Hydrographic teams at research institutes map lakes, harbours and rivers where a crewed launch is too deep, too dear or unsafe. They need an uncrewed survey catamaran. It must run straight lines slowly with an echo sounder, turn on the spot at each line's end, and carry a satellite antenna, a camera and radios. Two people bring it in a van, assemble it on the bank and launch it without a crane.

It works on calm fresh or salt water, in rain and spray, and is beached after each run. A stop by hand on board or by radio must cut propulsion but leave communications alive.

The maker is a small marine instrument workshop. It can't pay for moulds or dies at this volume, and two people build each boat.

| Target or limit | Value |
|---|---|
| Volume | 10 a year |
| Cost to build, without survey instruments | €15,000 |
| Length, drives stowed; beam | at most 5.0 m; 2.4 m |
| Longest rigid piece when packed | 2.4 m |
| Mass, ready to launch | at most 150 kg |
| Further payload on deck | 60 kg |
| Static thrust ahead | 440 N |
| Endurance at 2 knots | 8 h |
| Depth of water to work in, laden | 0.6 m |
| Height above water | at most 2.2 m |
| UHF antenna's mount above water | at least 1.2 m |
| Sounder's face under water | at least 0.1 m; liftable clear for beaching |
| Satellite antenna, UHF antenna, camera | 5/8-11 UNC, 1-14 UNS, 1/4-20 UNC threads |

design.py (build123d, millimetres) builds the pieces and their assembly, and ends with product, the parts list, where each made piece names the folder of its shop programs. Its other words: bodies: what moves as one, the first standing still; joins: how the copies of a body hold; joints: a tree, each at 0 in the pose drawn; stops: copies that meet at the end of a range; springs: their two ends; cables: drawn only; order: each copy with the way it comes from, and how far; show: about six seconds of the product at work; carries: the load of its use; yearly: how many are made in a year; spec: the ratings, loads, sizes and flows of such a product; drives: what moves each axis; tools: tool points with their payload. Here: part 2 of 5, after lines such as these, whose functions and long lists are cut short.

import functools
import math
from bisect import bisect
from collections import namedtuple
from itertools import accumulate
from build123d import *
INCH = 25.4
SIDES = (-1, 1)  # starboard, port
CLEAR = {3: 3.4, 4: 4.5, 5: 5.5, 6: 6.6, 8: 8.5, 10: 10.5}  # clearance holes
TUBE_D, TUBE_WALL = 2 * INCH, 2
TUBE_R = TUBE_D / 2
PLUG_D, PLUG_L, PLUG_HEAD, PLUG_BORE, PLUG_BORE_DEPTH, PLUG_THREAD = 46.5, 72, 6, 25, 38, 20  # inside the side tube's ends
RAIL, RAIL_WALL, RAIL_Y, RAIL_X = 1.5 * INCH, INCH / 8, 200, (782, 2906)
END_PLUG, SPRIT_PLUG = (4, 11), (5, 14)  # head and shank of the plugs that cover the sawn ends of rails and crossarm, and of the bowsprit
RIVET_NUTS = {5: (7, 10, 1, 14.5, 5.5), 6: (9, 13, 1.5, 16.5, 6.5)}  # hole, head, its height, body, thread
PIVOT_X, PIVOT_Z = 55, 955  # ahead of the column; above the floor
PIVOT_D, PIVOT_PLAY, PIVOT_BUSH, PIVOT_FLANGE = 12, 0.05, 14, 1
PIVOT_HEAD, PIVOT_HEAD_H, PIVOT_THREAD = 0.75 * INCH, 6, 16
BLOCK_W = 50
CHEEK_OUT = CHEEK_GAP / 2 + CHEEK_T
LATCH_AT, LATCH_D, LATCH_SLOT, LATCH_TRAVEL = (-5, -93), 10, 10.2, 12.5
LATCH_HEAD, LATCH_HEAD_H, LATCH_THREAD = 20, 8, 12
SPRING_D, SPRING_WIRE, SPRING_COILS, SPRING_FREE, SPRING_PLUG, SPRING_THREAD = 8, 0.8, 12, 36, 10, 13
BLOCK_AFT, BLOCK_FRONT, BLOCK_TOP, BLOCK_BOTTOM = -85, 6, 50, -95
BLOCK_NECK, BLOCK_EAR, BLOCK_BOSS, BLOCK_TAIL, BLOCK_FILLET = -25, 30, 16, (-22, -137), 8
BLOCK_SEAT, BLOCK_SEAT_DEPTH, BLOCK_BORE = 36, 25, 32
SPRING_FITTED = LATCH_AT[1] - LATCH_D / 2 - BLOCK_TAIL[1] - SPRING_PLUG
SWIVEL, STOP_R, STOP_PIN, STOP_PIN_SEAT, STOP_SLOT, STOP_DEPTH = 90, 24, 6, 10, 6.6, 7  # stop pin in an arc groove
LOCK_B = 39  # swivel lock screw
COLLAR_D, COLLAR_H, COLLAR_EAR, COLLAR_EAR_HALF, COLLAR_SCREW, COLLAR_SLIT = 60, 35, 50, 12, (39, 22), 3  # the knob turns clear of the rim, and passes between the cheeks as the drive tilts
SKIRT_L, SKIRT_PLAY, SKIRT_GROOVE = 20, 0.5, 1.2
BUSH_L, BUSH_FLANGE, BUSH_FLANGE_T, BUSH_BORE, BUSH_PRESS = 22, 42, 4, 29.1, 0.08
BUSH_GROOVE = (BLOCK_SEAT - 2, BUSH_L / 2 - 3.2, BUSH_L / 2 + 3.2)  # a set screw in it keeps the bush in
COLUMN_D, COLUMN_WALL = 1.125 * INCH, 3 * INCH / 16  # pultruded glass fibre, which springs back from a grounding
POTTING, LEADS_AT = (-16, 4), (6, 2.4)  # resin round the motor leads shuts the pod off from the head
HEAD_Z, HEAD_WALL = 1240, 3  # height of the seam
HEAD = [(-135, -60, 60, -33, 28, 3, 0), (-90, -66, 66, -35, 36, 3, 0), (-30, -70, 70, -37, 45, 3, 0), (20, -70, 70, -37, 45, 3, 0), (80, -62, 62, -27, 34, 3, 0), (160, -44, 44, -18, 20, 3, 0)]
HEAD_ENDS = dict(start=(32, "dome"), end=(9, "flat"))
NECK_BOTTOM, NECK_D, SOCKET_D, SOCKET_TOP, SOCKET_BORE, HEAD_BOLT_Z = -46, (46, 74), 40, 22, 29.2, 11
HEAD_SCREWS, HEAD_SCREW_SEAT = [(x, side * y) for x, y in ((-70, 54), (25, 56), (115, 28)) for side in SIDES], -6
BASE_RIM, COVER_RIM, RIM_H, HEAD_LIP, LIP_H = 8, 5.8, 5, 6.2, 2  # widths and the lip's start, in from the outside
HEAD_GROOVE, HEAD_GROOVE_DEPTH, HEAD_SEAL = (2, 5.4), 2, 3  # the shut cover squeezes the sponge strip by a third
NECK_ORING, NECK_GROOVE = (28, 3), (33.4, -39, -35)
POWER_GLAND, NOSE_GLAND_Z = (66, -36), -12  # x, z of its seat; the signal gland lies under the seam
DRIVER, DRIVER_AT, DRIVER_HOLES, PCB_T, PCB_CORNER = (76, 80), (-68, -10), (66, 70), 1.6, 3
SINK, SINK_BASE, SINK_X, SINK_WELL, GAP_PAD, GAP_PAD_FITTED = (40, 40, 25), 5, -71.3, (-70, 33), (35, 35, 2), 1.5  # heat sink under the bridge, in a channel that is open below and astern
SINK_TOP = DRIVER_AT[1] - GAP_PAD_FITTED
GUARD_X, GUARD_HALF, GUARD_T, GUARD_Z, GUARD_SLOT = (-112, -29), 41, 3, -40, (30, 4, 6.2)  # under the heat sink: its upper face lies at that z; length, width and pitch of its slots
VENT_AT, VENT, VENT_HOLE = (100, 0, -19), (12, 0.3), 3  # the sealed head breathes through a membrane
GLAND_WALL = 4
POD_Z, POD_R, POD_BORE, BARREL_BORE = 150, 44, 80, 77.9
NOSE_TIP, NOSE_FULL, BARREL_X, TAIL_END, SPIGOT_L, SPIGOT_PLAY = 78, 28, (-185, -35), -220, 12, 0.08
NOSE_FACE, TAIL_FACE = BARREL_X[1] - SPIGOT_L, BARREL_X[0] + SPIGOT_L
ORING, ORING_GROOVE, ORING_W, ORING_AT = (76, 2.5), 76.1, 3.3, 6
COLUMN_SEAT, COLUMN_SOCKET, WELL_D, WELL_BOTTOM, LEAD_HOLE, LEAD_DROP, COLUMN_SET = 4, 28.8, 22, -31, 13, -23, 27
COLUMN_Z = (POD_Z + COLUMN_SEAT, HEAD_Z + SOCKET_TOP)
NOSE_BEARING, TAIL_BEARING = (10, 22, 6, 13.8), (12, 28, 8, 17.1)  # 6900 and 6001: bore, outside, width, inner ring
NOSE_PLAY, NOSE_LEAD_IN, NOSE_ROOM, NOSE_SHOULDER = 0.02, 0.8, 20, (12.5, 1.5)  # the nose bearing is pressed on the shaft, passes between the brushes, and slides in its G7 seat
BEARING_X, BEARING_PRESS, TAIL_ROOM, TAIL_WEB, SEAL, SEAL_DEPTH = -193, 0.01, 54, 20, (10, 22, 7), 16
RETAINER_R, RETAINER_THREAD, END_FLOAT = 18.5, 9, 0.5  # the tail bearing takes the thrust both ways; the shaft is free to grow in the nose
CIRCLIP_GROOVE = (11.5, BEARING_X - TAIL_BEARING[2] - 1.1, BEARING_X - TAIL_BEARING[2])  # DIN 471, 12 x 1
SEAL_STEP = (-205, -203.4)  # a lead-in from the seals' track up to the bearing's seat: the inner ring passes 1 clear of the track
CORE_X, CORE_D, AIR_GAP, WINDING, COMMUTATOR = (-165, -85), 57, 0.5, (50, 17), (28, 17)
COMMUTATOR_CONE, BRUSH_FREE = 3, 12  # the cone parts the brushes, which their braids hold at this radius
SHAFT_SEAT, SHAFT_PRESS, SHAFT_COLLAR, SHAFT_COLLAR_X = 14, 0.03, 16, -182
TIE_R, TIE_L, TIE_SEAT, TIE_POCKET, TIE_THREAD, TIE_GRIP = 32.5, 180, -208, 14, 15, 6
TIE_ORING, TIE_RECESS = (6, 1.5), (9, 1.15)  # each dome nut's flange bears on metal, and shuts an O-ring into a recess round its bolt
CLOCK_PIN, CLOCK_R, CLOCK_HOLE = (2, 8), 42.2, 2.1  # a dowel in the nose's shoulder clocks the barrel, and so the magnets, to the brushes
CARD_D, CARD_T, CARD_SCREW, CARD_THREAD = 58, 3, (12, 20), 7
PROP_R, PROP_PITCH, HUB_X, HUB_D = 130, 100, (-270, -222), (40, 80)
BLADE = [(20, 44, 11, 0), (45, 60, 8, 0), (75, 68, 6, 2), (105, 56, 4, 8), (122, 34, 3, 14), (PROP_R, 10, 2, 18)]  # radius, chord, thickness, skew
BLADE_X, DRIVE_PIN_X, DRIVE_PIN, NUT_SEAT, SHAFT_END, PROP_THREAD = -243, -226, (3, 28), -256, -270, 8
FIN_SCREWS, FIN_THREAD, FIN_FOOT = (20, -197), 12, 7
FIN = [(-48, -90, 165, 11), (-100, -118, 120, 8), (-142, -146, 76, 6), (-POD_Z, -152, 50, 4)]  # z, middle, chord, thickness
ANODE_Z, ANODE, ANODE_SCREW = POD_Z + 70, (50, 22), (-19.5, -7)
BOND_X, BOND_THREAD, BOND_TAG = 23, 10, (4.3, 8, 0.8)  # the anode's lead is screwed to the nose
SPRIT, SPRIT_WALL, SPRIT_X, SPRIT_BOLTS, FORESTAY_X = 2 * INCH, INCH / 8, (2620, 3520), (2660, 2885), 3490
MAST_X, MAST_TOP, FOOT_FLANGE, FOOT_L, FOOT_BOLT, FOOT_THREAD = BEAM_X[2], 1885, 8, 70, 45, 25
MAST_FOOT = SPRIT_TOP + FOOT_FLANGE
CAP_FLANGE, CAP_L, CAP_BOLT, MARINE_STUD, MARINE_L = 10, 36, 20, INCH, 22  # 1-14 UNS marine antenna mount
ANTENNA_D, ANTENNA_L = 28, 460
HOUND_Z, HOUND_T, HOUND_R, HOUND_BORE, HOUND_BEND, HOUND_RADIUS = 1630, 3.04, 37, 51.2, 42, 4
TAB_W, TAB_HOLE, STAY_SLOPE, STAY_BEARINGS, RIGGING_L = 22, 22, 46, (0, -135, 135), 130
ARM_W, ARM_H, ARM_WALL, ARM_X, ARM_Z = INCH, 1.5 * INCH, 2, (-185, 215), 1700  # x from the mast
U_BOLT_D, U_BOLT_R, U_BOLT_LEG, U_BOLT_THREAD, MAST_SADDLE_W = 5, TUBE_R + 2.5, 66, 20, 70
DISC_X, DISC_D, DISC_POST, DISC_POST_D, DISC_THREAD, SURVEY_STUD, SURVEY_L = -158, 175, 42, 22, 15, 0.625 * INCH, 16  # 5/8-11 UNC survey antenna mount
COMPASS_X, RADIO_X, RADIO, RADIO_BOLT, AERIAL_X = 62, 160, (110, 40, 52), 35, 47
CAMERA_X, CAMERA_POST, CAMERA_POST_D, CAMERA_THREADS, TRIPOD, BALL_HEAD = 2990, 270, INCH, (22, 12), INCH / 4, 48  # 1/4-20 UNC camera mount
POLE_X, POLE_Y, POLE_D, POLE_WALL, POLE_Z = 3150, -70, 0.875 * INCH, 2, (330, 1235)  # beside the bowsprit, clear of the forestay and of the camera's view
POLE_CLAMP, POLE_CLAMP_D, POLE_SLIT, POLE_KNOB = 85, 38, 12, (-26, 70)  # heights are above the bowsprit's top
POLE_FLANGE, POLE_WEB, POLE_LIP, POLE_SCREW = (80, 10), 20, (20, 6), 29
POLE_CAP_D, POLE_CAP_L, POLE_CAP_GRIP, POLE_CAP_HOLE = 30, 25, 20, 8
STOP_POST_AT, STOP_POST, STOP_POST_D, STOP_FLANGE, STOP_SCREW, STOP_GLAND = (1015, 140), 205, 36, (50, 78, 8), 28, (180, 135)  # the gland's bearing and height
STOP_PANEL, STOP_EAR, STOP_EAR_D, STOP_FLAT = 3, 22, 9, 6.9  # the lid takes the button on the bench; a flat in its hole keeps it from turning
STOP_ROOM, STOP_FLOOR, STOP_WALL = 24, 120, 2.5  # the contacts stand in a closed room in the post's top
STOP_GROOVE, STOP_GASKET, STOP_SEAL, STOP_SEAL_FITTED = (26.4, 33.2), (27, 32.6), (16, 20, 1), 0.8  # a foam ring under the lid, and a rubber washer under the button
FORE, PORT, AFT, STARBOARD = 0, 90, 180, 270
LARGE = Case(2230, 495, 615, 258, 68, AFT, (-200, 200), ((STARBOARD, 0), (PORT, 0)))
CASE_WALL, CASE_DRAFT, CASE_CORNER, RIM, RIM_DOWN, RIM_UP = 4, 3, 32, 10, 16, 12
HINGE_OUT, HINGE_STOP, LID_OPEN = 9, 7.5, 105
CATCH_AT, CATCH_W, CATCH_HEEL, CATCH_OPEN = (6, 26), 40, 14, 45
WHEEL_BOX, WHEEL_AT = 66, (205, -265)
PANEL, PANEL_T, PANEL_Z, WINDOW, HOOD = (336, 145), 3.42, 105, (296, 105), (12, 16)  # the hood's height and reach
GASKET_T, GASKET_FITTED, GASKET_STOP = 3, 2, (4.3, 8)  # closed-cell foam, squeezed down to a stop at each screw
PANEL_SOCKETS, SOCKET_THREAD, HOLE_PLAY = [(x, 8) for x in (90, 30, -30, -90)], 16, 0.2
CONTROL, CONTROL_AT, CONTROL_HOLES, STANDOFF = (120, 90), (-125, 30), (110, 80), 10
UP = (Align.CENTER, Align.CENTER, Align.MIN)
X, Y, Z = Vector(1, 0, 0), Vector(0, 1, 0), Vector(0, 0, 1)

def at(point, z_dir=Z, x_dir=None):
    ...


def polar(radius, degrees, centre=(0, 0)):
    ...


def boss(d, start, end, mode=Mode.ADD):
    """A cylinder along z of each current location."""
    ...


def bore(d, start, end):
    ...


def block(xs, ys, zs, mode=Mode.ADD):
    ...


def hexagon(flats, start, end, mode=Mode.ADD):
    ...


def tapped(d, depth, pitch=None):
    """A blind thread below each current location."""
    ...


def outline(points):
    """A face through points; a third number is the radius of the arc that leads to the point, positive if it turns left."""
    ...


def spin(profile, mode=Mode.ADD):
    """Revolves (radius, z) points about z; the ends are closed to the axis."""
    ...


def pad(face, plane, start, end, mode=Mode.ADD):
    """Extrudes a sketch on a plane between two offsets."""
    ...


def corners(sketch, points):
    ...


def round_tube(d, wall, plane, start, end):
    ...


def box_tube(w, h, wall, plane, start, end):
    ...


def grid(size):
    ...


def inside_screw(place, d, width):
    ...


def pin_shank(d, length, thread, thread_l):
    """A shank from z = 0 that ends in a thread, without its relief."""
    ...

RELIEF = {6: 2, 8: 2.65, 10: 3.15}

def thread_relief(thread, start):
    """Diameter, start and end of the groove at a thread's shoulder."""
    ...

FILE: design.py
PIVOT_SHANK = pin_shank(PIVOT_D - PIVOT_PLAY, 2 * CHEEK_OUT, 10, PIVOT_THREAD)
PIVOT_RELIEF = thread_relief(10, 2 * CHEEK_OUT)


def groove(d, start, end):
    revolve(Plane.XZ * outline([(d / 2, start), (d, start), (d, end), (d / 2, end)]), Axis.Z, mode=Mode.SUBTRACT)


def make_pivot_pin():
    with BuildPart() as pin:
        hexagon(PIVOT_HEAD, -PIVOT_HEAD_H, 0)
        spin(PIVOT_SHANK)
        groove(*PIVOT_RELIEF)
    return pin.part


LATCH_L = 2 * CHEEK_OUT + 1
LATCH_PROFILE = [(LATCH_HEAD / 2 - 1, -LATCH_HEAD_H), (LATCH_HEAD / 2, 1 - LATCH_HEAD_H), (LATCH_HEAD / 2, 0), *pin_shank(LATCH_D, LATCH_L, 6, LATCH_THREAD)]
LATCH_RELIEF = thread_relief(6, LATCH_L)


def make_latch_pin():
    with BuildPart() as pin:
        spin(LATCH_PROFILE)
        groove(*LATCH_RELIEF)
    return pin.part


KNOB_PROFILE = [(LATCH_HEAD / 2, 0), (LATCH_HEAD / 2, LATCH_THREAD - 1), (LATCH_HEAD / 2 - 1, LATCH_THREAD)]


def make_latch_knob():
    with BuildPart() as knob:
        spin(KNOB_PROFILE)
        bore(6, 0, LATCH_THREAD)
    return knob.part


def make_latch_spring():
    with BuildPart() as spring:
        round_tube(SPRING_D, SPRING_WIRE, Plane.XY, 0, SPRING_FITTED)
    return spring.part


def block_outline():
    throat = (BLOCK_FRONT, -math.sqrt(BLOCK_BOSS ** 2 - BLOCK_FRONT ** 2))
    inside = [(BLOCK_NECK, BLOCK_EAR), (BLOCK_TAIL[0], BLOCK_BOTTOM), throat]
    with BuildSketch() as plan:
        add(outline([(BLOCK_AFT, BLOCK_TOP), (BLOCK_AFT, BLOCK_BOTTOM), inside[1], BLOCK_TAIL, (BLOCK_FRONT, BLOCK_TAIL[1]), throat,
                     (BLOCK_BOSS, 0, BLOCK_BOSS), (BLOCK_BOSS, BLOCK_EAR), inside[0], (BLOCK_NECK, BLOCK_TOP)]))
        fillet(corners(plan, inside), BLOCK_FILLET)
        fillet(corners(plan, [BLOCK_TAIL, (BLOCK_AFT, BLOCK_BOTTOM)]), BLOCK_FILLET)
    return plan.face()


def latch_slot():
    with BuildSketch() as slot:
        with Locations((LATCH_AT[0], LATCH_AT[1] - LATCH_TRAVEL / 2)):
            SlotOverall(LATCH_TRAVEL + LATCH_D, LATCH_SLOT, rotation=90)
    return slot.face()


BLOCK_SCREWS = [(-PIVOT_X, LOCK_B), (-PIVOT_X, BLOCK_BOTTOM + BUSH_L / 2)]  # for the collar and the bush


def make_swivel_block():
    with BuildPart() as swivel:
        pad(block_outline(), Plane.XY, -BLOCK_W / 2, BLOCK_W / 2)
        pad(latch_slot(), Plane.XY, -BLOCK_W, BLOCK_W, Mode.SUBTRACT)
        bore(PIVOT_BUSH, -BLOCK_W, BLOCK_W)
        with Locations(at((-PIVOT_X, 0, 0), Y)):
            bore(BLOCK_BORE, BLOCK_BOTTOM, BLOCK_TOP)
            bore(BLOCK_SEAT, BLOCK_BOTTOM, BLOCK_BOTTOM + BLOCK_SEAT_DEPTH)
            bore(BLOCK_SEAT, BLOCK_TOP - BLOCK_SEAT_DEPTH, BLOCK_TOP)
        with Locations(at((-PIVOT_X - STOP_R, BLOCK_TOP, 0), Y)):
            bore(STOP_PIN, 0, -STOP_PIN_SEAT)
        with Locations(at((LATCH_AT[0], BLOCK_TAIL[1], 0), -Y)):
            bore(10, 0, -SPRING_THREAD)
            bore(CLEAR[8], 0, BLOCK_TAIL[1] - LATCH_AT[1] + LATCH_TRAVEL / 2)
        with Locations(*BLOCK_SCREWS):
            bore(6, 0, BLOCK_W)
    return swivel.part


BUSH_PROFILE = [(BUSH_FLANGE / 2, -BUSH_FLANGE_T), (BUSH_FLANGE / 2, 0), ((BLOCK_SEAT + BUSH_PRESS) / 2, 0), ((BLOCK_SEAT + BUSH_PRESS) / 2, BUSH_L - 2), (BLOCK_SEAT / 2 - 0.7, BUSH_L)]
BUSH_INSIDE = [(BUSH_BORE / 2, -BUSH_FLANGE_T), (BUSH_BORE / 2, BUSH_L - 1), (BUSH_BORE / 2 + 1, BUSH_L)]


def make_column_bush():
    with BuildPart() as bush:
        spin(BUSH_PROFILE)
        spin(BUSH_INSIDE, Mode.SUBTRACT)
        groove(*BUSH_GROOVE)
    return bush.part


def clamp_ears(place):
    """Screw hole and nut pocket across a slit."""
    with Locations(place):
        bore(CLEAR[6], -COLLAR_EAR_HALF, COLLAR_EAR_HALF)
        hexagon(10.3, -COLLAR_EAR_HALF, 5 - COLLAR_EAR_HALF, Mode.SUBTRACT)


def make_depth_collar():
    """Grips the column and turns in the swivel block; the lock screw runs in the groove of its skirt."""
    skirt, lock = (BLOCK_SEAT - SKIRT_PLAY) / 2, LOCK_B - BLOCK_TOP
    with BuildPart() as collar:
        spin([(skirt - 1, -SKIRT_L), (skirt, 1 - SKIRT_L), (skirt, 0), (COLLAR_D / 2, 0), (COLLAR_D / 2, 10), (COLLAR_D / 2 - 7, 15), (COLLAR_D / 2 - 7, 22), (COLLAR_D / 2 - 3, 26), (COLLAR_D / 2 - 3, COLLAR_H - 2), (COLLAR_D / 2 - 5, COLLAR_H)])
        groove(2 * (skirt - SKIRT_GROOVE), lock - 3.2, lock + 3.2)
        with BuildSketch(Plane.XZ):
            with Locations((COLLAR_EAR / 2, COLLAR_SCREW[1])):
                RectangleRounded(COLLAR_EAR, 22, 8)
        extrude(amount=COLLAR_EAR_HALF, both=True)
        spin([(COLUMN_D / 2 + 0.05, -SKIRT_L), (COLUMN_D / 2 + 0.05, COLLAR_H - 1), (COLUMN_D / 2 + 1, COLLAR_H)], Mode.SUBTRACT)
        block((0, COLLAR_EAR), (-COLLAR_SLIT / 2, COLLAR_SLIT / 2), (-SKIRT_L, COLLAR_H), Mode.SUBTRACT)
        clamp_ears(at((COLLAR_SCREW[0], 0, COLLAR_SCREW[1]), -Y, X))
        with BuildSketch():
            SlotArc(Edge.make_circle(STOP_R, Plane.XY, 180 - SWIVEL + 0.5, 180 + SWIVEL - 0.5), STOP_SLOT)
        extrude(amount=STOP_DEPTH, mode=Mode.SUBTRACT)
    return collar.part


# ======== Column and head

def make_column():
    with BuildPart() as column:
        round_tube(COLUMN_D, COLUMN_WALL, Plane.XY, *COLUMN_Z)
        chamfer(column.faces().sort_by(Axis.Z)[-1].outer_wire().edges(), 1)
        with Locations(at((0, 0, HEAD_Z + HEAD_BOLT_Z), Y)):
            bore(CLEAR[5], -COLUMN_D, COLUMN_D)
    return column.part


def make_column_potting():
    with BuildPart() as potting:
        boss(COLUMN_D - 2 * COLUMN_WALL - 0.04, *POTTING)
        with Locations(*((-k * LEADS_AT[0], k * LEADS_AT[1]) for k in SIDES)):
            bore(4.5, *POTTING)
    return potting.part


def section(x, y0, y1, z0, z1, n, mid, side):
    """Half of the outline across x, above (side 1) or below mid; n is 2 for an ellipse, more for a fuller one."""
    y, half, high = (y0 + y1) / 2, (y1 - y0) / 2, (z1 if side > 0 else z0) - mid
    turns = [k * math.pi / 400 for k in range(401)]
    fine = [Vector(x, y + half * math.copysign(abs(math.cos(t)) ** (2 / n), math.cos(t)), mid + high * (abs(math.sin(t)) ** (2 / n) if 0 < k < 400 else 0)) for k, t in enumerate(turns)]
    run = [0, *accumulate((b - a).length for a, b in zip(fine, fine[1:]))]
    spots = [(bisect(run, s := run[-1] * k / 12) - 1, s) for k in range(1, 12)]
    points = [fine[0], *(fine[i] + (fine[i + 1] - fine[i]) * ((s - run[i]) / (run[i + 1] - run[i])) for i, s in spots), fine[-1]]
    ways = [Z * (way * side * run[-1] / 12) for way in (1, -1)]
    return Wire([Edge.make_spline(points, ways, parameters=list(range(13)), scale=False), Edge.make_line((x, y0, mid), (x, y1, mid))])


def rounded(row, depth, how):
    """Rows that close an end over depth: a dome, or flat with an edge of that radius."""
    x, y0, y1, z0, z1, n, mid = row
    out = []
    for f in (0.12, 0.2, 0.3, 0.4, 0.5, 0.6, 0.7, 0.8, 0.87, 0.93, 0.97, 0.99, 1):
        size, edge = (f, 0) if how == "dome" else (1, abs(depth) * (1 - f))
        out.append((x + depth * (1 - math.sqrt(1 - f * f)), y0 * size + edge, y1 * size - edge, z0 * size + edge, z1 * size - edge, n, mid))
    return out


def even(rows, count=30):
    """Rows at even steps, on curves that pass through the given ones and never overshoot them."""
    steps = [math.hypot(b[0] - a[0], max(abs(v - u) for u, v in zip(a[1:5], b[1:5]))) for a, b in zip(rows, rows[1:])]
    rates = [[(v - u) / h for u, v in zip(a, b)] for a, b, h in zip(rows, rows[1:], steps)]
    slopes = [rates[0], *([2 * p * q / (p + q) if p * q > 0 else 0 for p, q in zip(a, b)] for a, b in zip(rates, rates[1:])), rates[-1]]
    out = []
    for i in range(count):
        s, k = i * sum(steps) / (count - 1), 0
        while k < len(steps) - 1 and s > steps[k]:
            s, k = s - steps[k], k + 1
        t, h = s / steps[k], steps[k]
        out.append([(1 + 2 * t) * (1 - t) ** 2 * a + t * (1 - t) ** 2 * h * p + t * t * (3 - 2 * t) * b + t * t * (t - 1) * h * q for a, b, p, q in zip(rows[k], rows[k + 1], slopes[k], slopes[k + 1])])
    return out


def head_rows(wall):
    rows = [(x, y0 + wall, y1 - wall, z0 + wall, z1 - wall, n, mid) for x, y0, y1, z0, z1, n, mid in HEAD]
    for way, (depth, how) in ((1, HEAD_ENDS["start"]), (-1, HEAD_ENDS["end"])):
        first, *rest = rows[::way]
        rows = (rounded((first[0] + way * wall, *first[1:]), way * (depth - wall), how) + rest)[::way]
    return even(rows)


def head_half(side, wall=0.0):
    """The head's body above or below its seam; with a wall, the room inside, which reaches 1 past the seam."""
    return Solid.make_loft([section(*row[:6], -side * bool(wall), side) for row in head_rows(wall)])


def head_plan(wall):
    edge = [Vector(row[0], row[2]) for row in head_rows(wall)]
    other = [Vector(p.X, -p.Y) for p in edge]
    return Face(Wire([Edge.make_spline(edge), Edge.make_line(edge[-1], other[-1]), Edge.make_spline(other[::-1]), Edge.make_line(other[0], edge[0])]))


def head_band(outer, inner, start, end):
    """A ring round the seam, between two distances from the outside."""
    with BuildPart() as band:
        pad(head_plan(outer), Plane.XY, start, end)
        pad(head_plan(inner), Plane.XY, start, end, Mode.SUBTRACT)
    return band.part


NOSE_GLAND, NOSE_BOSS = HEAD[-1][0] + 1, 22
NOSE_SEAT = at((NOSE_GLAND, 0, NOSE_GLAND_Z), X, Y)
DRIVER_SCREWS = [(DRIVER_AT[0] + x, y) for x, y in grid(DRIVER_HOLES)]


def sink_well(wall):
    """The channel under the heat sink, and its seat; with a wall, what surrounds them."""
    with Locations((SINK_X, 0)):
        half = SINK[0] / 2 + 0.3 + wall
        block((SINK_WELL[0], SINK_WELL[1] + wall), (-half, half), (NECK_BOTTOM, SINK_TOP - SINK_BASE + wall), Mode.SUBTRACT)
        block((-half, half), (-half, half), (NECK_BOTTOM, SINK_TOP + 0.6 * wall), Mode.SUBTRACT)


def make_head_base():
    with BuildPart() as room:
        add(head_half(-1, HEAD_WALL))
        add(head_band(0, BASE_RIM, -RIM_H, 2), mode=Mode.SUBTRACT)
        boss(SOCKET_D, NECK_BOTTOM, 2, Mode.SUBTRACT)
        block((-1.25, 1.25), (-80, 80), (NECK_BOTTOM, -14), Mode.SUBTRACT)  # ribs
        block((-130, 48), (-1.25, 1.25), (NECK_BOTTOM, -18), Mode.SUBTRACT)
        with Locations(*HEAD_SCREWS):
            bore(13.5, NECK_BOTTOM, 2)
        with Locations(*DRIVER_SCREWS):
            bore(7, NECK_BOTTOM, DRIVER_AT[1])
        with Locations(VENT_AT):
            bore(VENT[0] + 3, 0, NECK_BOTTOM)
        with Locations(NOSE_SEAT):
            bore(NOSE_BOSS, -1 - BASE_RIM, 0)
        sink_well(2)
    with BuildPart() as chin:
        spin([(4, -38), (NOSE_BOSS / 2, -22), (NOSE_BOSS / 2, 0)])
    with BuildPart() as base:
        add(head_half(-1))
        spin([(NECK_D[0] / 2, NECK_BOTTOM), (NECK_D[0] / 2 + 2, NECK_BOTTOM + 5), (NECK_D[1] / 2, NECK_BOTTOM + 14)])
        with Locations((POWER_GLAND[0], 0, POWER_GLAND[1])):
            boss(40, 0, 16)
        add(NOSE_SEAT * chin.part)
        with Locations(*DRIVER_SCREWS):
            boss(9, GUARD_Z, DRIVER_AT[1] - 15)  # feet for the heat sink's guard
        add(room.part, mode=Mode.SUBTRACT)
        add(head_band(HEAD_LIP, BASE_RIM - 0.2, -1, LIP_H))
        add(head_band(*HEAD_GROOVE, -HEAD_GROOVE_DEPTH, 1), mode=Mode.SUBTRACT)
        boss(SOCKET_D, -2, SOCKET_TOP)
        spin([(SOCKET_BORE / 2 + 1, NECK_BOTTOM), (SOCKET_BORE / 2, NECK_BOTTOM + 1), (SOCKET_BORE / 2, SOCKET_TOP)], Mode.SUBTRACT)
        bore(*NECK_GROOVE)
        with Locations(at((0, 0, HEAD_BOLT_Z), Y)):
            bore(CLEAR[5], -SOCKET_D, SOCKET_D)
        with Locations((POWER_GLAND[0], 0, POWER_GLAND[1])):
            bore(34, GLAND_WALL, 22)
            bore(20 + HOLE_PLAY, 0, GLAND_WALL)
        with Locations(NOSE_SEAT):
            hexagon(GLAND_POCKET, -GLAND_WALL - 16, -GLAND_WALL, Mode.SUBTRACT)  # holds the gland's nut
            bore(12 + HOLE_PLAY, -10, 0)
        with Locations(*HEAD_SCREWS):
            bore(9.5, NECK_BOTTOM, HEAD_SCREW_SEAT)
            bore(3.9, HEAD_SCREW_SEAT, 1)
        with Locations(*DRIVER_SCREWS):
            bore(2.3, DRIVER_AT[1] - 10, DRIVER_AT[1])
            bore(2.3, GUARD_Z, GUARD_Z + 7.5)
        sink_well(0)
        with Locations((SINK_X, 0, SINK_TOP)):
            Box(GAP_PAD[0] + 1, GAP_PAD[1] + 1, GAP_PAD[2], align=UP, mode=Mode.SUBTRACT)
        with Locations(VENT_AT):
            bore(VENT_HOLE, -15, 0)
    return base.part


def make_head_seal():
    middle = sum(HEAD_GROOVE) / 2
    return head_band(middle - HEAD_SEAL / 2, middle + HEAD_SEAL / 2, -HEAD_GROOVE_DEPTH, HEAD_SEAL - HEAD_GROOVE_DEPTH)


def make_head_vent():
    with BuildPart() as vent:
        boss(VENT[0], 0, VENT[1])
    return vent.part


def make_heat_sink():
    with BuildPart() as sink:
        block((-SINK[0] / 2, SINK[0] / 2), (-SINK[1] / 2, SINK[1] / 2), (-SINK[2], 0))
        with GridLocations(0, 5.5, 1, 7):
            block((-SINK[0], SINK[0]), (-2, 2), (-SINK[2], -SINK_BASE), Mode.SUBTRACT)
    return sink.part


def make_heat_sink_guard():
    """Its slots let air through but no finger; the comb at its aft end stands in the heat sink's channel."""
    (aft, fore), (length, width, pitch) = GUARD_X, GUARD_SLOT
    half, high = SINK[1] / 2 - 0.2, SINK_TOP - SINK_BASE - GUARD_Z - 1
    with BuildPart() as guard:
        with BuildSketch():
            with Locations(((aft + fore) / 2, 0)):
                RectangleRounded(fore - aft, 2 * GUARD_HALF, 5)
        extrude(amount=-GUARD_T)
        block((aft, aft + GUARD_T), (-half, half), (-GUARD_T, high))
        with Locations((SINK_X, 0)):
            with GridLocations(length + 4, pitch, 2, 6):
                block((-length / 2, length / 2), (-width / 2, width / 2), (-GUARD_T, 0), Mode.SUBTRACT)
        with Locations((aft, 0)):
            with GridLocations(0, pitch, 1, 6):
                block((-1, GUARD_T + 1), (-width / 2, width / 2), (0, high - GUARD_T), Mode.SUBTRACT)
        with Locations(*DRIVER_SCREWS):
            bore(3.2, -GUARD_T, 0)
    return guard.part


def make_gap_pad():
    with BuildPart() as cushion:
        Box(*GAP_PAD, align=UP)
    return cushion.part


def make_head_cover():
    with BuildPart() as room:
        add(head_half(1, HEAD_WALL))
        add(head_band(0, COVER_RIM, -2, RIM_H), mode=Mode.SUBTRACT)
        with Locations(*HEAD_SCREWS):
            bore(9, -2, 60)
    with BuildPart() as cover:
        add(head_half(1))
        add(room.part, mode=Mode.SUBTRACT)
        with Locations(*HEAD_SCREWS):
            bore(2.8, 0, 12)
    return cover.part


def circuit_board(size, holes):
    with BuildPart() as board:
        with BuildSketch():
            RectangleRounded(*size, PCB_CORNER)
            with Locations(*grid(holes)):
                Circle(1.6, mode=Mode.SUBTRACT)
        extrude(amount=PCB_T)
    return board.part


def make_driver_board():
    return circuit_board(DRIVER, DRIVER_HOLES)


def make_control_board():
    return circuit_board(CONTROL, CONTROL_HOLES)


# ======== Pod: z runs forward along the propeller's axis from the column, x points up

SPIGOT_R = (POD_BORE - SPIGOT_PLAY) / 2
TIE_BOLTS = [(0, side * TIE_R) for side in SIDES]
CARD_SCREWS = [(-k * CARD_SCREW[0], k * CARD_SCREW[1]) for k in SIDES]
NOSE_PROFILE = [(SPIGOT_R - 0.7, NOSE_FACE), (SPIGOT_R, NOSE_FACE + 2), (SPIGOT_R, BARREL_X[1]), (POD_R, BARREL_X[1]), (POD_R, NOSE_FULL), (20, NOSE_TIP - 7, 51), (0, NOSE_TIP, 32)]
NOSE_SEAT_R, TAIL_SEAT_R = (NOSE_BEARING[1] + NOSE_PLAY) / 2, (TAIL_BEARING[1] - BEARING_PRESS) / 2
NOSE_BEARING_X = NOSE_FACE + NOSE_LEAD_IN
NOSE_FLOOR = NOSE_BEARING_X + NOSE_BEARING[2] + END_FLOAT
NOSE_INSIDE = [(NOSE_SEAT_R + NOSE_LEAD_IN, NOSE_FACE), (NOSE_SEAT_R, NOSE_BEARING_X), (NOSE_SEAT_R, NOSE_FLOOR), (NOSE_ROOM / 2, NOSE_FLOOR), (NOSE_ROOM / 2, NOSE_FLOOR + 3)]
NOSE_GROOVE = (ORING_GROOVE, BARREL_X[1] - ORING_AT - ORING_W / 2, BARREL_X[1] - ORING_AT + ORING_W / 2)


def make_pod_nose():
    with BuildPart() as nose:
        spin(NOSE_PROFILE)
        spin(NOSE_INSIDE, Mode.SUBTRACT)
        groove(*NOSE_GROOVE)
        with Locations(at((0, 0, 0), X)):
            bore(COLUMN_SOCKET, COLUMN_SEAT, POD_R)
            bore(WELL_D, WELL_BOTTOM, COLUMN_SEAT)
        with Locations((LEAD_DROP, 0)):
            bore(LEAD_HOLE, NOSE_FACE, 0)
        with Locations((COLUMN_SET, 0)):
            bore(6, NOSE_FACE, 0)
        with Locations(*(at((*p, NOSE_FACE), -Z) for p in TIE_BOLTS)):
            tapped(5, TIE_THREAD)
        with Locations(*(at((*p, NOSE_FACE), -Z) for p in CARD_SCREWS)):
            tapped(3, CARD_THREAD)
        with Locations(at((-POD_R, 0, FIN_SCREWS[0]), -X)):
            tapped(5, FIN_THREAD)
        with Locations(at((POD_R, 0, BOND_X), X)):
            tapped(4, BOND_THREAD)
        with Locations((CLOCK_R, 0, BARREL_X[1])):
            bore(CLOCK_PIN[0], 0, CLOCK_PIN[1] / 2)
    return nose.part


BARREL_INSIDE = [(POD_BORE / 2 + 0.7, BARREL_X[0]), (POD_BORE / 2, BARREL_X[0] + 2), (POD_BORE / 2, CORE_X[1]), (BARREL_BORE / 2, CORE_X[1]),
                 (BARREL_BORE / 2, NOSE_FACE - 1), (POD_BORE / 2, NOSE_FACE - 1), (POD_BORE / 2, BARREL_X[1] - 2), (POD_BORE / 2 + 0.7, BARREL_X[1])]


def make_pod_barrel():
    with BuildPart() as barrel:
        boss(2 * POD_R, *BARREL_X)
        spin(BARREL_INSIDE, Mode.SUBTRACT)
        with Locations((CLOCK_R, 0, BARREL_X[1])):
            bore(CLOCK_HOLE, 0, -CLOCK_PIN[1] / 2 - 1)
    return barrel.part


TAIL_PROFILE = [(POD_R - 3, TAIL_END), (POD_R, TAIL_END + 12), (POD_R, BARREL_X[0]), (SPIGOT_R, BARREL_X[0]), (SPIGOT_R, TAIL_FACE - 2), (SPIGOT_R - 0.7, TAIL_FACE)]
TAIL_INSIDE = [(SEAL[1] / 2 + 0.5, TAIL_END), (SEAL[1] / 2, TAIL_END + 1.5), (SEAL[1] / 2, TAIL_END + SEAL_DEPTH), (TAIL_WEB / 2, TAIL_END + SEAL_DEPTH), (TAIL_WEB / 2, BEARING_X - TAIL_BEARING[2]),
               (TAIL_SEAT_R, BEARING_X - TAIL_BEARING[2]), (TAIL_SEAT_R, BEARING_X - 0.5), (TAIL_SEAT_R + 0.5, BEARING_X), (TAIL_ROOM / 2, BEARING_X), (TAIL_ROOM / 2, TAIL_FACE)]
RETAINERS = [(k * RETAINER_R, 0) for k in SIDES]
TAIL_GROOVE = (ORING_GROOVE, BARREL_X[0] + ORING_AT - ORING_W / 2, BARREL_X[0] + ORING_AT + ORING_W / 2)


def make_pod_tail():
    with BuildPart() as tail:
        spin(TAIL_PROFILE)
        spin(TAIL_INSIDE, Mode.SUBTRACT)
        groove(*TAIL_GROOVE)
        with Locations(*TIE_BOLTS):
            bore(CLEAR[5], TAIL_END, TAIL_FACE)
            bore(TIE_POCKET, TAIL_END, TIE_SEAT)
            bore(TIE_RECESS[0], TIE_SEAT, TIE_SEAT + TIE_RECESS[1])
        with Locations(*((*p, BEARING_X) for p in RETAINERS)):
            tapped(4, RETAINER_THREAD)
        with Locations(at((-POD_R, 0, FIN_SCREWS[1]), -X)):
            tapped(5, FIN_THREAD)
    return tail.part


SHAFT_THREAD = NUT_SEAT + 2
SHAFT_PROFILE = [(PROP_THREAD / 2 - 1, SHAFT_END), (PROP_THREAD / 2, SHAFT_END + 1), (PROP_THREAD / 2, SHAFT_THREAD), (SEAL[0] / 2, SHAFT_THREAD + 2.5), (SEAL[0] / 2, SEAL_STEP[0]),
                 (TAIL_BEARING[0] / 2, SEAL_STEP[1]), (TAIL_BEARING[0] / 2, BEARING_X), (SHAFT_COLLAR / 2, BEARING_X), (SHAFT_COLLAR / 2, SHAFT_COLLAR_X),
                 ((SHAFT_SEAT + SHAFT_PRESS) / 2, SHAFT_COLLAR_X), ((SHAFT_SEAT + SHAFT_PRESS) / 2, CORE_X[1]), (SHAFT_SEAT / 2 - 0.1, CORE_X[1] + 1), (SHAFT_SEAT / 2 - 0.1, NOSE_BEARING_X - NOSE_SHOULDER[1]),
                 (NOSE_SHOULDER[0] / 2, NOSE_BEARING_X), (NOSE_BEARING[0] / 2, NOSE_BEARING_X), (NOSE_BEARING[0] / 2, NOSE_BEARING_X + NOSE_BEARING[2]), (NOSE_BEARING[0] / 2 - 0.5, NOSE_BEARING_X + NOSE_BEARING[2] + 1)]
SHAFT_RELIEF = thread_relief(PROP_THREAD, SHAFT_THREAD - RELIEF[PROP_THREAD])


def make_propeller_shaft():
    """Knurled under the armature, and ground where bearings and seals sit."""
    with BuildPart() as shaft:
        spin(SHAFT_PROFILE)
        groove(*SHAFT_RELIEF)
        groove(*CIRCLIP_GROOVE)
        with Locations(at((0, 0, DRIVE_PIN_X), Y)):
            bore(DRIVE_PIN[0], -SEAL[0], SEAL[0])
    return shaft.part

def make_circlip():
    inner, lug, gap = CIRCLIP_GROOVE[0] / 2, 3.3, 3.3
    with BuildPart() as clip:
        with BuildSketch():
            with Locations((0, 0.36)):
                Circle(inner + 1.44)
            with Locations((0, -inner)):
                Rectangle(gap + 6.8, 2 * lug)
            Circle(inner + lug, mode=Mode.INTERSECT)
            Circle(inner, mode=Mode.SUBTRACT)
            Rectangle(gap, 2 * inner, align=(Align.CENTER, Align.MAX), mode=Mode.SUBTRACT)
            with Locations(*((k * 3.35, -6.55) for k in SIDES)):
                Circle(0.85, mode=Mode.SUBTRACT)
        extrude(amount=1)
    return clip.part


def foil(plane, chord, thickness):
    return Face(Wire([Edge.make_ellipse(chord / 2, thickness / 2, plane)]))


def make_propeller():
    def blade_section(side, radius, chord, thickness, skew):
        across, along = polar(1, math.degrees(math.atan2(PROP_PITCH, math.tau * radius)))
        way = Vector(0, side * across, along)
        return foil(Plane(Vector(side * radius, 0, BLADE_X) - way * skew, x_dir=way, z_dir=X * side), chord, thickness)

    with BuildPart() as propeller:
        spin([(HUB_D[0] / 2, HUB_X[0]), (HUB_D[1] / 2, HUB_X[1], 90)])
        for side in SIDES:
            loft([blade_section(side, *row) for row in BLADE])
        bore(SEAL[0] + 0.3, *HUB_X)
        bore(28, HUB_X[0], NUT_SEAT)
        block((-DRIVE_PIN[0] / 2 - 0.15, DRIVE_PIN[0] / 2 + 0.15), (-DRIVE_PIN[1] / 2 - 0.5, DRIVE_PIN[1] / 2 + 0.5), (DRIVE_PIN_X - DRIVE_PIN[0] / 2, HUB_X[1]), Mode.SUBTRACT)
    return propeller.part


def make_pod_fin():
    """x runs forward and z up, from the pod's axis under the column."""
    with BuildPart() as fin:
        with BuildSketch(Plane.XY.offset(-POD_R - FIN_FOOT)):
            with Locations((sum(FIN_SCREWS) / 2, 0)):
                SlotCenterToCenter(FIN_SCREWS[0] - FIN_SCREWS[1], 16)
        extrude(amount=FIN_FOOT + 3)
        loft([foil(Plane((x, 0, z)), chord, thickness) for z, x, chord, thickness in FIN])
        with Locations(at((0, 0, 0), X)):
            bore(2 * POD_R, TAIL_END, NOSE_TIP)
        with Locations(*((x, 0) for x in FIN_SCREWS)):
            bore(CLEAR[5], -POD_R - FIN_FOOT, 0)
    return fin.part


def make_motor_stator():
    """Steel ring with two ferrite arcs; the tie bolts pass between them.
    It is glued in a jig that takes the barrel by its dowel hole and the arcs by their gaps, with the middle of one arc on the hole."""
    with BuildPart() as stator:
        round_tube(72, 36 - CORE_D / 2 - AIR_GAP, Plane.XY, *CORE_X)
        block((-8, 8), (-POD_R, POD_R), CORE_X, Mode.SUBTRACT)
        round_tube(POD_BORE - 0.04, 4, Plane.XY, *CORE_X)
    return stator.part


def make_motor_armature():
    (d, length), (commutator, bars) = WINDING, COMMUTATOR
    front, back = CORE_X[1] + length, CORE_X[0] - length
    with BuildPart() as armature:
        boss(CORE_D, *CORE_X)
        with PolarLocations(CORE_D / 2, 12):
            block((-2, 1), (-1.2, 1.2), CORE_X, Mode.SUBTRACT)
        spin([(d / 2 - 8, back), (d / 2, back + 8, 8), (d / 2, front - 8), (d / 2 - 8, front, 8), (commutator / 2, front), (commutator / 2, front + bars),
              (commutator / 2 - COMMUTATOR_CONE, front + bars + COMMUTATOR_CONE)])
        bore(SHAFT_SEAT, back, front + bars + COMMUTATOR_CONE)
    return armature.part


def make_brush_card():
    """Insulating card with two brass holders, whose sprung carbon brushes lie on the commutator."""
    with BuildPart() as card:
        boss(CARD_D, -CARD_T, 0)
        for side in SIDES:
            block((-7, 7), (side * 16, side * 28), (-16, -CARD_T))
            block((-4, 4), (side * BRUSH_FREE, side * 16), (-15, -5))
        bore(COMMUTATOR[0], -16, -CARD_T)
        bore(COMMUTATOR[0] + 2, -CARD_T, 0)
        with Locations((LEAD_DROP - 2, 0)):
            bore(LEAD_HOLE + 4, -CARD_T, 0)
        with Locations(*CARD_SCREWS):
            bore(CLEAR[3], -CARD_T, 0)
    return card.part


def ring(inside, outside, width):
    with BuildPart() as part:
        round_tube(outside, (outside - inside) / 2, Plane.XY, 0, width)
    return part.part


def make_inner_ring(bearing):
    return ring(bearing[0], bearing[3], bearing[2])


def make_outer_ring(bearing):
    return ring(bearing[3], bearing[1], bearing[2])


def make_shaft_seal():
    r, big, w = SEAL[0] / 2, SEAL[1] / 2, SEAL[2]
    with BuildPart() as seal:
        revolve(Plane.XZ * outline([(big, 0), (big, w), (big - 1.2, w), (big - 1.2, 2), (r + 2, 2), (r + 2.4, w - 0.4), (r + 1.5, w - 0.4), (r, 5), (r + 1.4, 2), (r + 1.5, 0)]), Axis.Z)
    return seal.part


def make_o_ring(inside, cord):
    with BuildPart() as seal:
        Torus((inside + cord) / 2, cord / 2)
    return seal.part


def make_anode():
    with BuildPart() as anode:
        spin([(ANODE[0] / 2 - 4, 0), (ANODE[0] / 2, 4), (ANODE[0] / 2, ANODE[1] - 4), (ANODE[0] / 2 - 4, ANODE[1])])
        bore(COLUMN_D, 0, ANODE[1])
        block((-ANODE[0], 0), (-0.75, 0.75), (0, ANODE[1]), Mode.SUBTRACT)
        with Locations(at((*ANODE_SCREW, ANODE[1] / 2), -Y)):
            bore(9.5, 0, ANODE[0])
            bore(CLEAR[5], ANODE_SCREW[1], 0)
            bore(5, -ANODE[0], 0)
    return anode.part


# ======== Bowsprit, mast and posts

SPRIT_SCREWS = [(MAST_X, 10, Z), (CAMERA_X, 8, Z), *((x, 8, -Z) for x in SPRIT_BOLTS)]  # x, thread, and the way that it points
POLE_SCREWS = [POLE_X + k * POLE_SCREW for k in SIDES]


def make_bowsprit():
    with BuildPart() as sprit:
        box_tube(SPRIT, SPRIT, SPRIT_WALL, Plane.YZ, *SPRIT_X)
        for x, d, points in SPRIT_SCREWS:
            inside_screw(at((x, 0, 0), points), d, SPRIT)
        with Locations((FORESTAY_X, 0)):
            bore(CLEAR[8], 0, SPRIT)
        with Locations(*(at((x, 0, 0), -Y) for x in POLE_SCREWS)):
            bore(RIVET_NUTS[6][0], 0, SPRIT)
    return sprit.part


def end_plug(w, h, wall, head, shank):
    """For a tube of that section, whose end lies at z = 0."""
    x, y = w / 2 - wall, h / 2 - wall
    with BuildPart() as plug:
        with BuildSketch():
            RectangleRounded(w, h, wall)
        extrude(amount=head)
        chamfer(plug.faces().sort_by(Axis.Z)[-1].edges(), min(2, wall / 1.5))
        block((-x, x), (-y, y), (-shank, 0))
        chamfer(plug.faces().sort_by(Axis.Z)[0].edges(), 1)
        block((3 - x, x - 3), (3 - y, y - 3), (-shank, 0), Mode.SUBTRACT)
    return plug.part


def make_sprit_plug():
    return end_plug(SPRIT, SPRIT, SPRIT_WALL, *SPRIT_PLUG)


def make_rail_plug():
    return end_plug(RAIL, RAIL, RAIL_WALL, *END_PLUG)


def make_crossarm_plug():
    return end_plug(ARM_W, ARM_H, ARM_WALL, *END_PLUG)


FOOT_PROFILE = [(TUBE_R, -FOOT_FLANGE), (TUBE_R, 0), (PLUG_D / 2, 0), (PLUG_D / 2, FOOT_L - 2), (PLUG_D / 2 - 2, FOOT_L)]


def make_mast_foot():
    with BuildPart() as foot:
        spin(FOOT_PROFILE)
        with Locations(at((0, 0, -FOOT_FLANGE), -Z)):
            tapped(10, FOOT_THREAD)
        with Locations(at((0, 0, FOOT_BOLT), X)):
            bore(CLEAR[6], -TUBE_D, TUBE_D)
    return foot.part


MAST_BOLTS = (MAST_FOOT + FOOT_BOLT, MAST_TOP - CAP_BOLT)


def make_mast():
    with BuildPart() as mast:
        round_tube(TUBE_D, TUBE_WALL, Plane.XY, MAST_FOOT, MAST_TOP)
        with Locations(*(at((0, 0, z), X) for z in MAST_BOLTS)):
            bore(CLEAR[6], -TUBE_D, TUBE_D)
    return mast.part


CAP_PROFILE = [(PLUG_D / 2 - 2, -CAP_L), (PLUG_D / 2, 2 - CAP_L), (PLUG_D / 2, 0), (TUBE_R, 0), (TUBE_R, CAP_FLANGE - 2), (TUBE_R - 2, CAP_FLANGE),
               (MARINE_STUD / 2, CAP_FLANGE), (MARINE_STUD / 2, CAP_FLANGE + MARINE_L - 1.5), (MARINE_STUD / 2 - 1.5, CAP_FLANGE + MARINE_L)]
CAP_RELIEF = (MARINE_STUD - 2.6, CAP_FLANGE, CAP_FLANGE + 4)


def make_mast_cap():
    with BuildPart() as cap:
        spin(CAP_PROFILE)
        groove(*CAP_RELIEF)
        with Locations(at((0, 0, -CAP_BOLT), X)):
            bore(CLEAR[6], -TUBE_D, TUBE_D)
    return cap.part


def tab_place(bearing):
    """On the underside of a hound tab where its bend ends: x runs down the stay, z is square to the tab."""
    reach, drop = polar(HOUND_RADIUS, 90 - STAY_SLOPE, (HOUND_BEND, -HOUND_RADIUS))
    return Rot(0, 0, bearing) * Pos(reach, 0, drop) * Rot(0, STAY_SLOPE, 0)


def hound_outline(reach, holes=False):
    """The ring with its tabs out to reach."""
    with BuildSketch() as plan:
        Circle(HOUND_R)
        for bearing in STAY_BEARINGS:
            with Locations(Rot(0, 0, bearing)):
                Rectangle(reach, TAB_W, align=(Align.MIN, Align.CENTER))
                if holes:
                    with Locations((reach, 0)):
                        Circle(TAB_W / 2)
                        Circle(CLEAR[6] / 2, mode=Mode.SUBTRACT)
        Circle(HOUND_BORE / 2, mode=Mode.SUBTRACT)
    return plan.face()


def make_hound_plate():
    centre, outer = (HOUND_BEND, -HOUND_RADIUS), HOUND_RADIUS + HOUND_T
    bend = outline([polar(outer, 90, centre), (*polar(outer, 90 - STAY_SLOPE, centre), -outer), polar(HOUND_RADIUS, 90 - STAY_SLOPE, centre), (*polar(HOUND_RADIUS, 90, centre), HOUND_RADIUS)])
    with BuildPart() as plate:
        pad(hound_outline(HOUND_BEND), Plane.XY, 0, HOUND_T)
        for bearing in STAY_BEARINGS:
            pad(bend, Plane.XZ.rotated((0, 0, bearing)), -TAB_W / 2, TAB_W / 2)
            with Locations(tab_place(bearing)):
                block((0, TAB_HOLE), (-TAB_W / 2, TAB_W / 2), (0, HOUND_T))
                with Locations((TAB_HOLE, 0)):
                    boss(TAB_W, 0, HOUND_T)
                    bore(CLEAR[6], 0, HOUND_T)
    return plate.part


FORK = 4.6  # half the width over a rigging screw's fork


def make_rigging_screw():
    """The fork's pin lies along z, the stay leaves along x."""
    with BuildPart() as screw:
        boss(14, -FORK, FORK)
        block((0, 20), (-5, 5), (-FORK, FORK))
        block((-7, 13), (-7, 7), (-HOUND_T / 2 - 0.03, HOUND_T / 2 + 0.03), Mode.SUBTRACT)
        bore(6.2, -FORK, FORK)
        with Locations(at((0, 0, 0), X)):
            boss(6, 20, RIGGING_L)
            boss(12, 34, 94)
            hexagon(10, 29, 34)
            hexagon(10, 94, 99)
    return screw.part


ARM_SCREWS = [(DISC_X, Z, ARM_H), (COMPASS_X, Z, ARM_H), *((RADIO_X + k * RADIO_BOLT, -Y, ARM_W) for k in SIDES)]  # x, the way that it points, and the tube's size there


def make_crossarm():
    with BuildPart() as arm:
        box_tube(ARM_W, ARM_H, ARM_WALL, Plane.YZ, *ARM_X)
        with Locations(*(at((k * U_BOLT_R, 0, 0), Y) for k in SIDES)):
            bore(CLEAR[5], -ARM_W, ARM_W)
        for x, points, width in ARM_SCREWS:
            inside_screw(at((x, 0, 0), points), 6, width)
    return arm.part


def u_bolt_plate_outline():
    with BuildSketch() as plan:
        RectangleRounded(MAST_SADDLE_W, ARM_H, 4)
        with GridLocations(2 * U_BOLT_R, 0, 2, 1):
            Circle(CLEAR[U_BOLT_D] / 2, mode=Mode.SUBTRACT)
    return plan.face()


def make_u_bolt_plate():
    """Leads the pull of the nuts into the crossarm's top and bottom walls."""
    with BuildPart() as plate:
        pad(u_bolt_plate_outline(), Plane.XY, 0, HOUND_T)
    return plate.part


def make_u_bolt():
    with BuildPart() as bolt:
        with BuildLine():
            Line((U_BOLT_R, -U_BOLT_LEG), (U_BOLT_R, 0))
            CenterArc((0, 0), U_BOLT_R, 0, 180)
            Line((-U_BOLT_R, 0), (-U_BOLT_R, -U_BOLT_LEG))
        with BuildSketch(Plane((U_BOLT_R, -U_BOLT_LEG, 0), z_dir=Y)):
            Circle(U_BOLT_D / 2)
        sweep()
    return bolt.part


DISC_POST_PROFILE = [(DISC_POST_D / 2, 0), (DISC_POST_D / 2, DISC_POST), (SURVEY_STUD / 2, DISC_POST), (SURVEY_STUD / 2, DISC_POST + SURVEY_L - 2), (SURVEY_STUD / 2 - 2, DISC_POST + SURVEY_L)]
DISC_POST_RELIEF = (SURVEY_STUD - 3.2, DISC_POST, DISC_POST + 4)


def make_antenna_post():
    with BuildPart() as post:
        spin(DISC_POST_PROFILE)
        groove(*DISC_POST_RELIEF)
        with Locations(at((0, 0, 0), -Z)):
            tapped(6, DISC_THREAD)
    return post.part


def make_camera_post():
    with BuildPart() as post:
        boss(CAMERA_POST_D, 0, CAMERA_POST)
        with Locations(at((0, 0, 0), -Z)):
            tapped(8, CAMERA_THREADS[0])
        with Locations((0, 0, CAMERA_POST)):
            tapped(TRIPOD, CAMERA_THREADS[1], INCH / 20)
    return post.part


def make_sounder_pole():
    with BuildPart() as pole:
        round_tube(POLE_D, POLE_WALL, Plane.XY, *POLE_Z)
    return pole.part


def make_pole_clamp():
    """Hooks over the bowsprit and is screwed to its starboard wall; the sleeve guides the pole below, and its slit top grips it."""
    wall, (width, thickness), (lip, lip_t) = -POLE_Y - SPRIT / 2, POLE_FLANGE, POLE_LIP
    grip, guide = POLE_D / 2 + 0.05, POLE_D / 2 + 0.3
    with BuildPart() as clamp:
        pad(outline([(wall - thickness, -SPRIT), (wall, -SPRIT), (wall, 0), (wall + lip, 0), (wall + lip, lip_t), (wall - thickness, lip_t)]), Plane.YZ, -width / 2, width / 2)
        block((-POLE_WEB / 2, POLE_WEB / 2), (0, wall - thickness), (-SPRIT, lip_t))
        boss(POLE_CLAMP_D, -SPRIT, POLE_CLAMP)
        with BuildSketch(Plane.YZ):
            with Locations(((POLE_KNOB[0] - 11) / 2, POLE_KNOB[1])):
                RectangleRounded(11 - POLE_KNOB[0], 22, 8)
        extrude(amount=COLLAR_EAR_HALF, both=True)
        spin([(guide + 1, -SPRIT), (guide, 1 - SPRIT), (guide, POLE_SLIT), (grip, POLE_SLIT + 5), (grip, POLE_CLAMP - 1), (grip + 1, POLE_CLAMP)], Mode.SUBTRACT)
        block((-COLLAR_SLIT / 2, COLLAR_SLIT / 2), (-POLE_CLAMP_D, 0), (POLE_SLIT, POLE_CLAMP), Mode.SUBTRACT)
        clamp_ears(at((0, *POLE_KNOB), -X, Y))
        with Locations(*(at((k * POLE_SCREW, wall, -SPRIT / 2), -Y) for k in SIDES)):
            bore(CLEAR[6], 0, thickness)
            bore(RIVET_NUTS[6][1] + 1, 0, RIVET_NUTS[6][2])
    return clamp.part


POLE_CAP_PROFILE = [(POLE_CAP_D / 2 - 3, POLE_CAP_L - POLE_CAP_GRIP), (POLE_CAP_D / 2, POLE_CAP_L - POLE_CAP_GRIP - 3), (POLE_CAP_D / 2, -POLE_CAP_GRIP)]
POLE_CAP_INSIDE = [(POLE_CAP_HOLE / 2, POLE_CAP_L - POLE_CAP_GRIP), (POLE_CAP_HOLE / 2, 0), (POLE_D / 2 + 0.1, 0), (POLE_D / 2 + 0.1, 1 - POLE_CAP_GRIP), (POLE_D / 2 + 1.1, -POLE_CAP_GRIP)]


def make_pole_cap():
    with BuildPart() as cap:
        spin(POLE_CAP_PROFILE)
        spin(POLE_CAP_INSIDE, Mode.SUBTRACT)
    return cap.part


STOP_TOP, STOP_EARS = STOP_POST - STOP_PANEL, [(k * STOP_EAR, 0) for k in SIDES]
STOP_GLAND_PLACE = Rot(0, 0, STOP_GLAND[0]) * at((STOP_POST_D / 2, 0, STOP_GLAND[1]), X, Y)


def stop_lid_outline():
    with BuildSketch() as plan:
        Circle(STOP_POST_D / 2)
        SlotCenterToCenter(2 * STOP_EAR, STOP_EAR_D)
    return plan.face()


def make_stop_lid():
    with BuildPart() as lid:
        pad(stop_lid_outline(), Plane.XY, 0, STOP_PANEL)
        bore(16 + HOLE_PLAY, 0, STOP_PANEL)
        block((-8, 8), (STOP_FLAT, 9), (0, STOP_PANEL))
        with Locations(*STOP_EARS):
            bore(3.9, 0, STOP_PANEL)
    return lid.part


def make_stop_post():
    with BuildPart() as post:
        with BuildSketch():
            RectangleRounded(*STOP_FLANGE[:2], 8)
        extrude(amount=STOP_FLANGE[2])
        boss(STOP_POST_D, 0, STOP_TOP)
        pad(stop_lid_outline(), Plane.XY, STOP_TOP - 14, STOP_TOP)
        with Locations(STOP_GLAND_PLACE):
            boss(22, -GLAND_WALL - 3, 0)
            hexagon(GLAND_POCKET, -STOP_POST_D / 2, -GLAND_WALL, Mode.SUBTRACT)  # holds the gland's nut
            bore(12 + HOLE_PLAY, -GLAND_WALL, 0)
        bore(STOP_POST_D - 2 * STOP_WALL, 0, STOP_FLOOR - STOP_WALL)
        bore(STOP_ROOM, STOP_FLOOR, STOP_TOP)
        add(Pos(0, 0, STOP_TOP - GASKET_FITTED) * ring(*STOP_GROOVE, GASKET_FITTED), mode=Mode.SUBTRACT)
        with Locations(*STOP_EARS):
            bore(2.8, STOP_TOP - 12, STOP_TOP)
        with Locations(*((0, side * STOP_SCREW) for side in SIDES)):
            bore(CLEAR[6], 0, STOP_FLANGE[2])
    return post.part


def make_stop_gasket():
    return ring(*STOP_GASKET, GASKET_T)


def make_stop_button():
    with BuildPart() as button:
        spin([(8, -32), (8, 0), (10, 0), (10, 5), (6.5, 5), (6.5, 13), (15, 13), (15, 20), (8, 27, 7)])
        block((-8, 8), (STOP_FLAT - 0.1, 8), (-32, 0), Mode.SUBTRACT)
        bore(7, -32, -20)
    return button.part


def make_stop_button_nut():
    return lock_nut(16, 19, 4)


def make_rod_antenna():
    with BuildPart() as antenna:
        spin([(17, 0), (17, 45), (ANTENNA_D / 2, 50), (ANTENNA_D / 2 - 1, ANTENNA_L - 8), (5, ANTENNA_L, 8)])
        bore(MARINE_STUD, 0, MARINE_L + 3)
    return antenna.part


def make_satellite_antenna():
    r = DISC_D / 2
    with BuildPart() as antenna:
        spin([(18, 0), (22, 14), (r - 6, 20), (r, 24), (r, 29), (0, 46, 234)])
        bore(SURVEY_STUD, 0, SURVEY_L + 3)
    return antenna.part


def make_compass():
    with BuildPart() as compass:
        spin([(12, 0), (12, 10), (22, 12), (22, 34), (14, 42, 8)])
        bore(6, 0, 15)
    return compass.part


def make_mast_radio():
    """Its back lies on the crossarm at y = 0."""
    length, width, height = RADIO
    with BuildPart() as radio:
        block((-length / 2, length / 2), (-width, 0), (-height / 2, height / 2))
        fillet(radio.edges().filter_by(Axis.Y), 5)
        with Locations(*(at((k * RADIO_BOLT, 0, 0), Y) for k in SIDES)):
            bore(6, -13, 0)
        with Locations(*((k * AERIAL_X, -width / 2, height / 2) for k in SIDES)):
            bore(6, -10, 0)
    return radio.part


def make_aerial(d, length):
    with BuildPart() as aerial:
        spin([(3, -8), (3, 0), (d / 2, 0), (d / 2, length / 3), (d / 2 - 1.5, length - 3), (1, length)])
    return aerial.part


def make_ball_head():
    with BuildPart() as head:
        spin([(TRIPOD / 2, -9), (TRIPOD / 2, 0), (19, 0), (19, 26), (8, 36, 14), (6, BALL_HEAD - 6), (18, BALL_HEAD - 6), (18, BALL_HEAD), (TRIPOD / 2, BALL_HEAD), (TRIPOD / 2, BALL_HEAD + 6)])
        with Locations(at((0, 0, 14), -X)):
            boss(8, 0, 26)
            boss(22, 26, 38)
    return head.part


def make_camera():
    with BuildPart() as camera:
        block((-10, 78), (-24, 24), (0, 44))
        fillet(camera.edges().filter_by(Axis.X), 6)
        with Locations((8, 0)):
            bore(TRIPOD, 0, 8)
        with Locations(at((78, 0, 22), X)):
            bore(INCH, -4, 0)  # C mount
    return camera.part


def make_lens():
    with BuildPart() as lens:
        spin([(INCH / 2, -4), (INCH / 2, 0), (19, 0), (19, 30), (22, 34), (22, 50), (19, 50), (16, 42)])
    return lens.part


def make_transducer():
    with BuildPart() as transducer:
        stem = POLE_D / 2 - POLE_WALL - 0.15
        spin([(38, -60), (45, -53, 7), (45, -25), (22, 0, 40), (stem, 0), (stem, 45)])
        bore(8, 0, 45)
    return transducer.part


def make_cable_tie(loop, width):
    """A cable tie round a loop, given as (x, y, radius) circles; without its head"""
    with BuildPart() as tie:
        with BuildSketch():
            for grow, mode in ((1.3, Mode.ADD), (0, Mode.SUBTRACT)):
                points = []
                for (x0, y0, r0), (x1, y1, r1) in zip(loop, [*loop[1:], loop[0]]):
                    way = math.degrees(math.atan2(y1 - y0, x1 - x0) - math.acos((r0 - r1) / math.hypot(x1 - x0, y1 - y0)))
                    points.append((x0, y0, r0 + grow, way, polar(r1 + grow, way, (x1, y1))))
                run = []
                for before, (x, y, r, way, reach) in zip([points[-1], *points], points):
                    half = way - (way - before[3]) % 360 / 2
                    run += [(*polar(r, half, (x, y)), r), (*polar(r, way, (x, y)), r), reach]
                add(outline(run), mode=mode)
        extrude(amount=width / 2, both=True)
    return tie.part


# ======== Cases, bought with their cut-outs: z = 0 is the underside; at an edge, x points out and z up from the seam

def case_edge(case, side, along=0):
    reach = (case.length if side in (FORE, AFT) else case.width) / 2 + RIM
    return Rot(0, 0, side) * Pos(reach, along, case.depth)


def case_wall(case, side, along, height):
    """On the outside of the base's leaning wall, facing out."""
    return case_edge(case, side, along) * Pos(-RIM, 0, 0) * Rot(0, 90 + CASE_DRAFT, 0) * Pos((case.depth - height) / math.cos(math.radians(CASE_DRAFT)), 0, 0)


def case_plan(case, grow, z):
    with BuildSketch() as plan:
        RectangleRounded(case.length + 2 * grow, case.width + 2 * grow, CASE_CORNER + grow)
    return Pos(0, 0, z) * plan.face()


def case_shell(case, height, inset, edge):
    """A drafted tub from the seam up or down to height, with a rounded edge there."""
    lean = abs(height - case.depth) * math.tan(math.radians(CASE_DRAFT))
    with BuildPart() as tub:
        loft([case_plan(case, -inset, case.depth), case_plan(case, -inset - lean, height)], ruled=True)
        fillet(tub.faces().sort_by(Axis.Z)[-1 if height > case.depth else 0].edges(), edge)
    return tub.part


def edge_pad(place, points, *spans, mode=Mode.ADD):
    """An outline in (out, up) at an edge, extruded along the edge over each span."""
    for start, end in spans:
        pad(outline(points), Plane(place * Plane.XZ.location), -end, -start, mode)


def case_rib(case, side, along):
    lean = (case.depth - 12) * math.tan(math.radians(CASE_DRAFT))
    edge_pad(case_edge(case, side, along), [(-1, -RIM_DOWN + 1), (-RIM - lean + 5, 14 - case.depth), (-RIM - lean - 2, 10 - case.depth), (-RIM - 3, -RIM_DOWN + 1)], (-4, 4))


def hinge_place(case, along):
    return case_edge(case, case.hinge_side, along) * Pos(HINGE_OUT, 0, 0)


def catch_place(case, side, along):
    return case_edge(case, side, along) * Pos(CATCH_AT[0], 0, CATCH_AT[1])


def panel_place():
    return case_wall(LARGE, AFT, 0, PANEL_Z) * Rot(0, 0, 90)


def wheel_corner(side, grow, mode):
    x, y = WHEEL_AT[0] - WHEEL_BOX / 2 - grow, WHEEL_AT[1] + WHEEL_BOX / 2 + grow
    block((side * x, side * LARGE.length), (-LARGE.width, y), (-1, WHEEL_BOX + grow), mode)
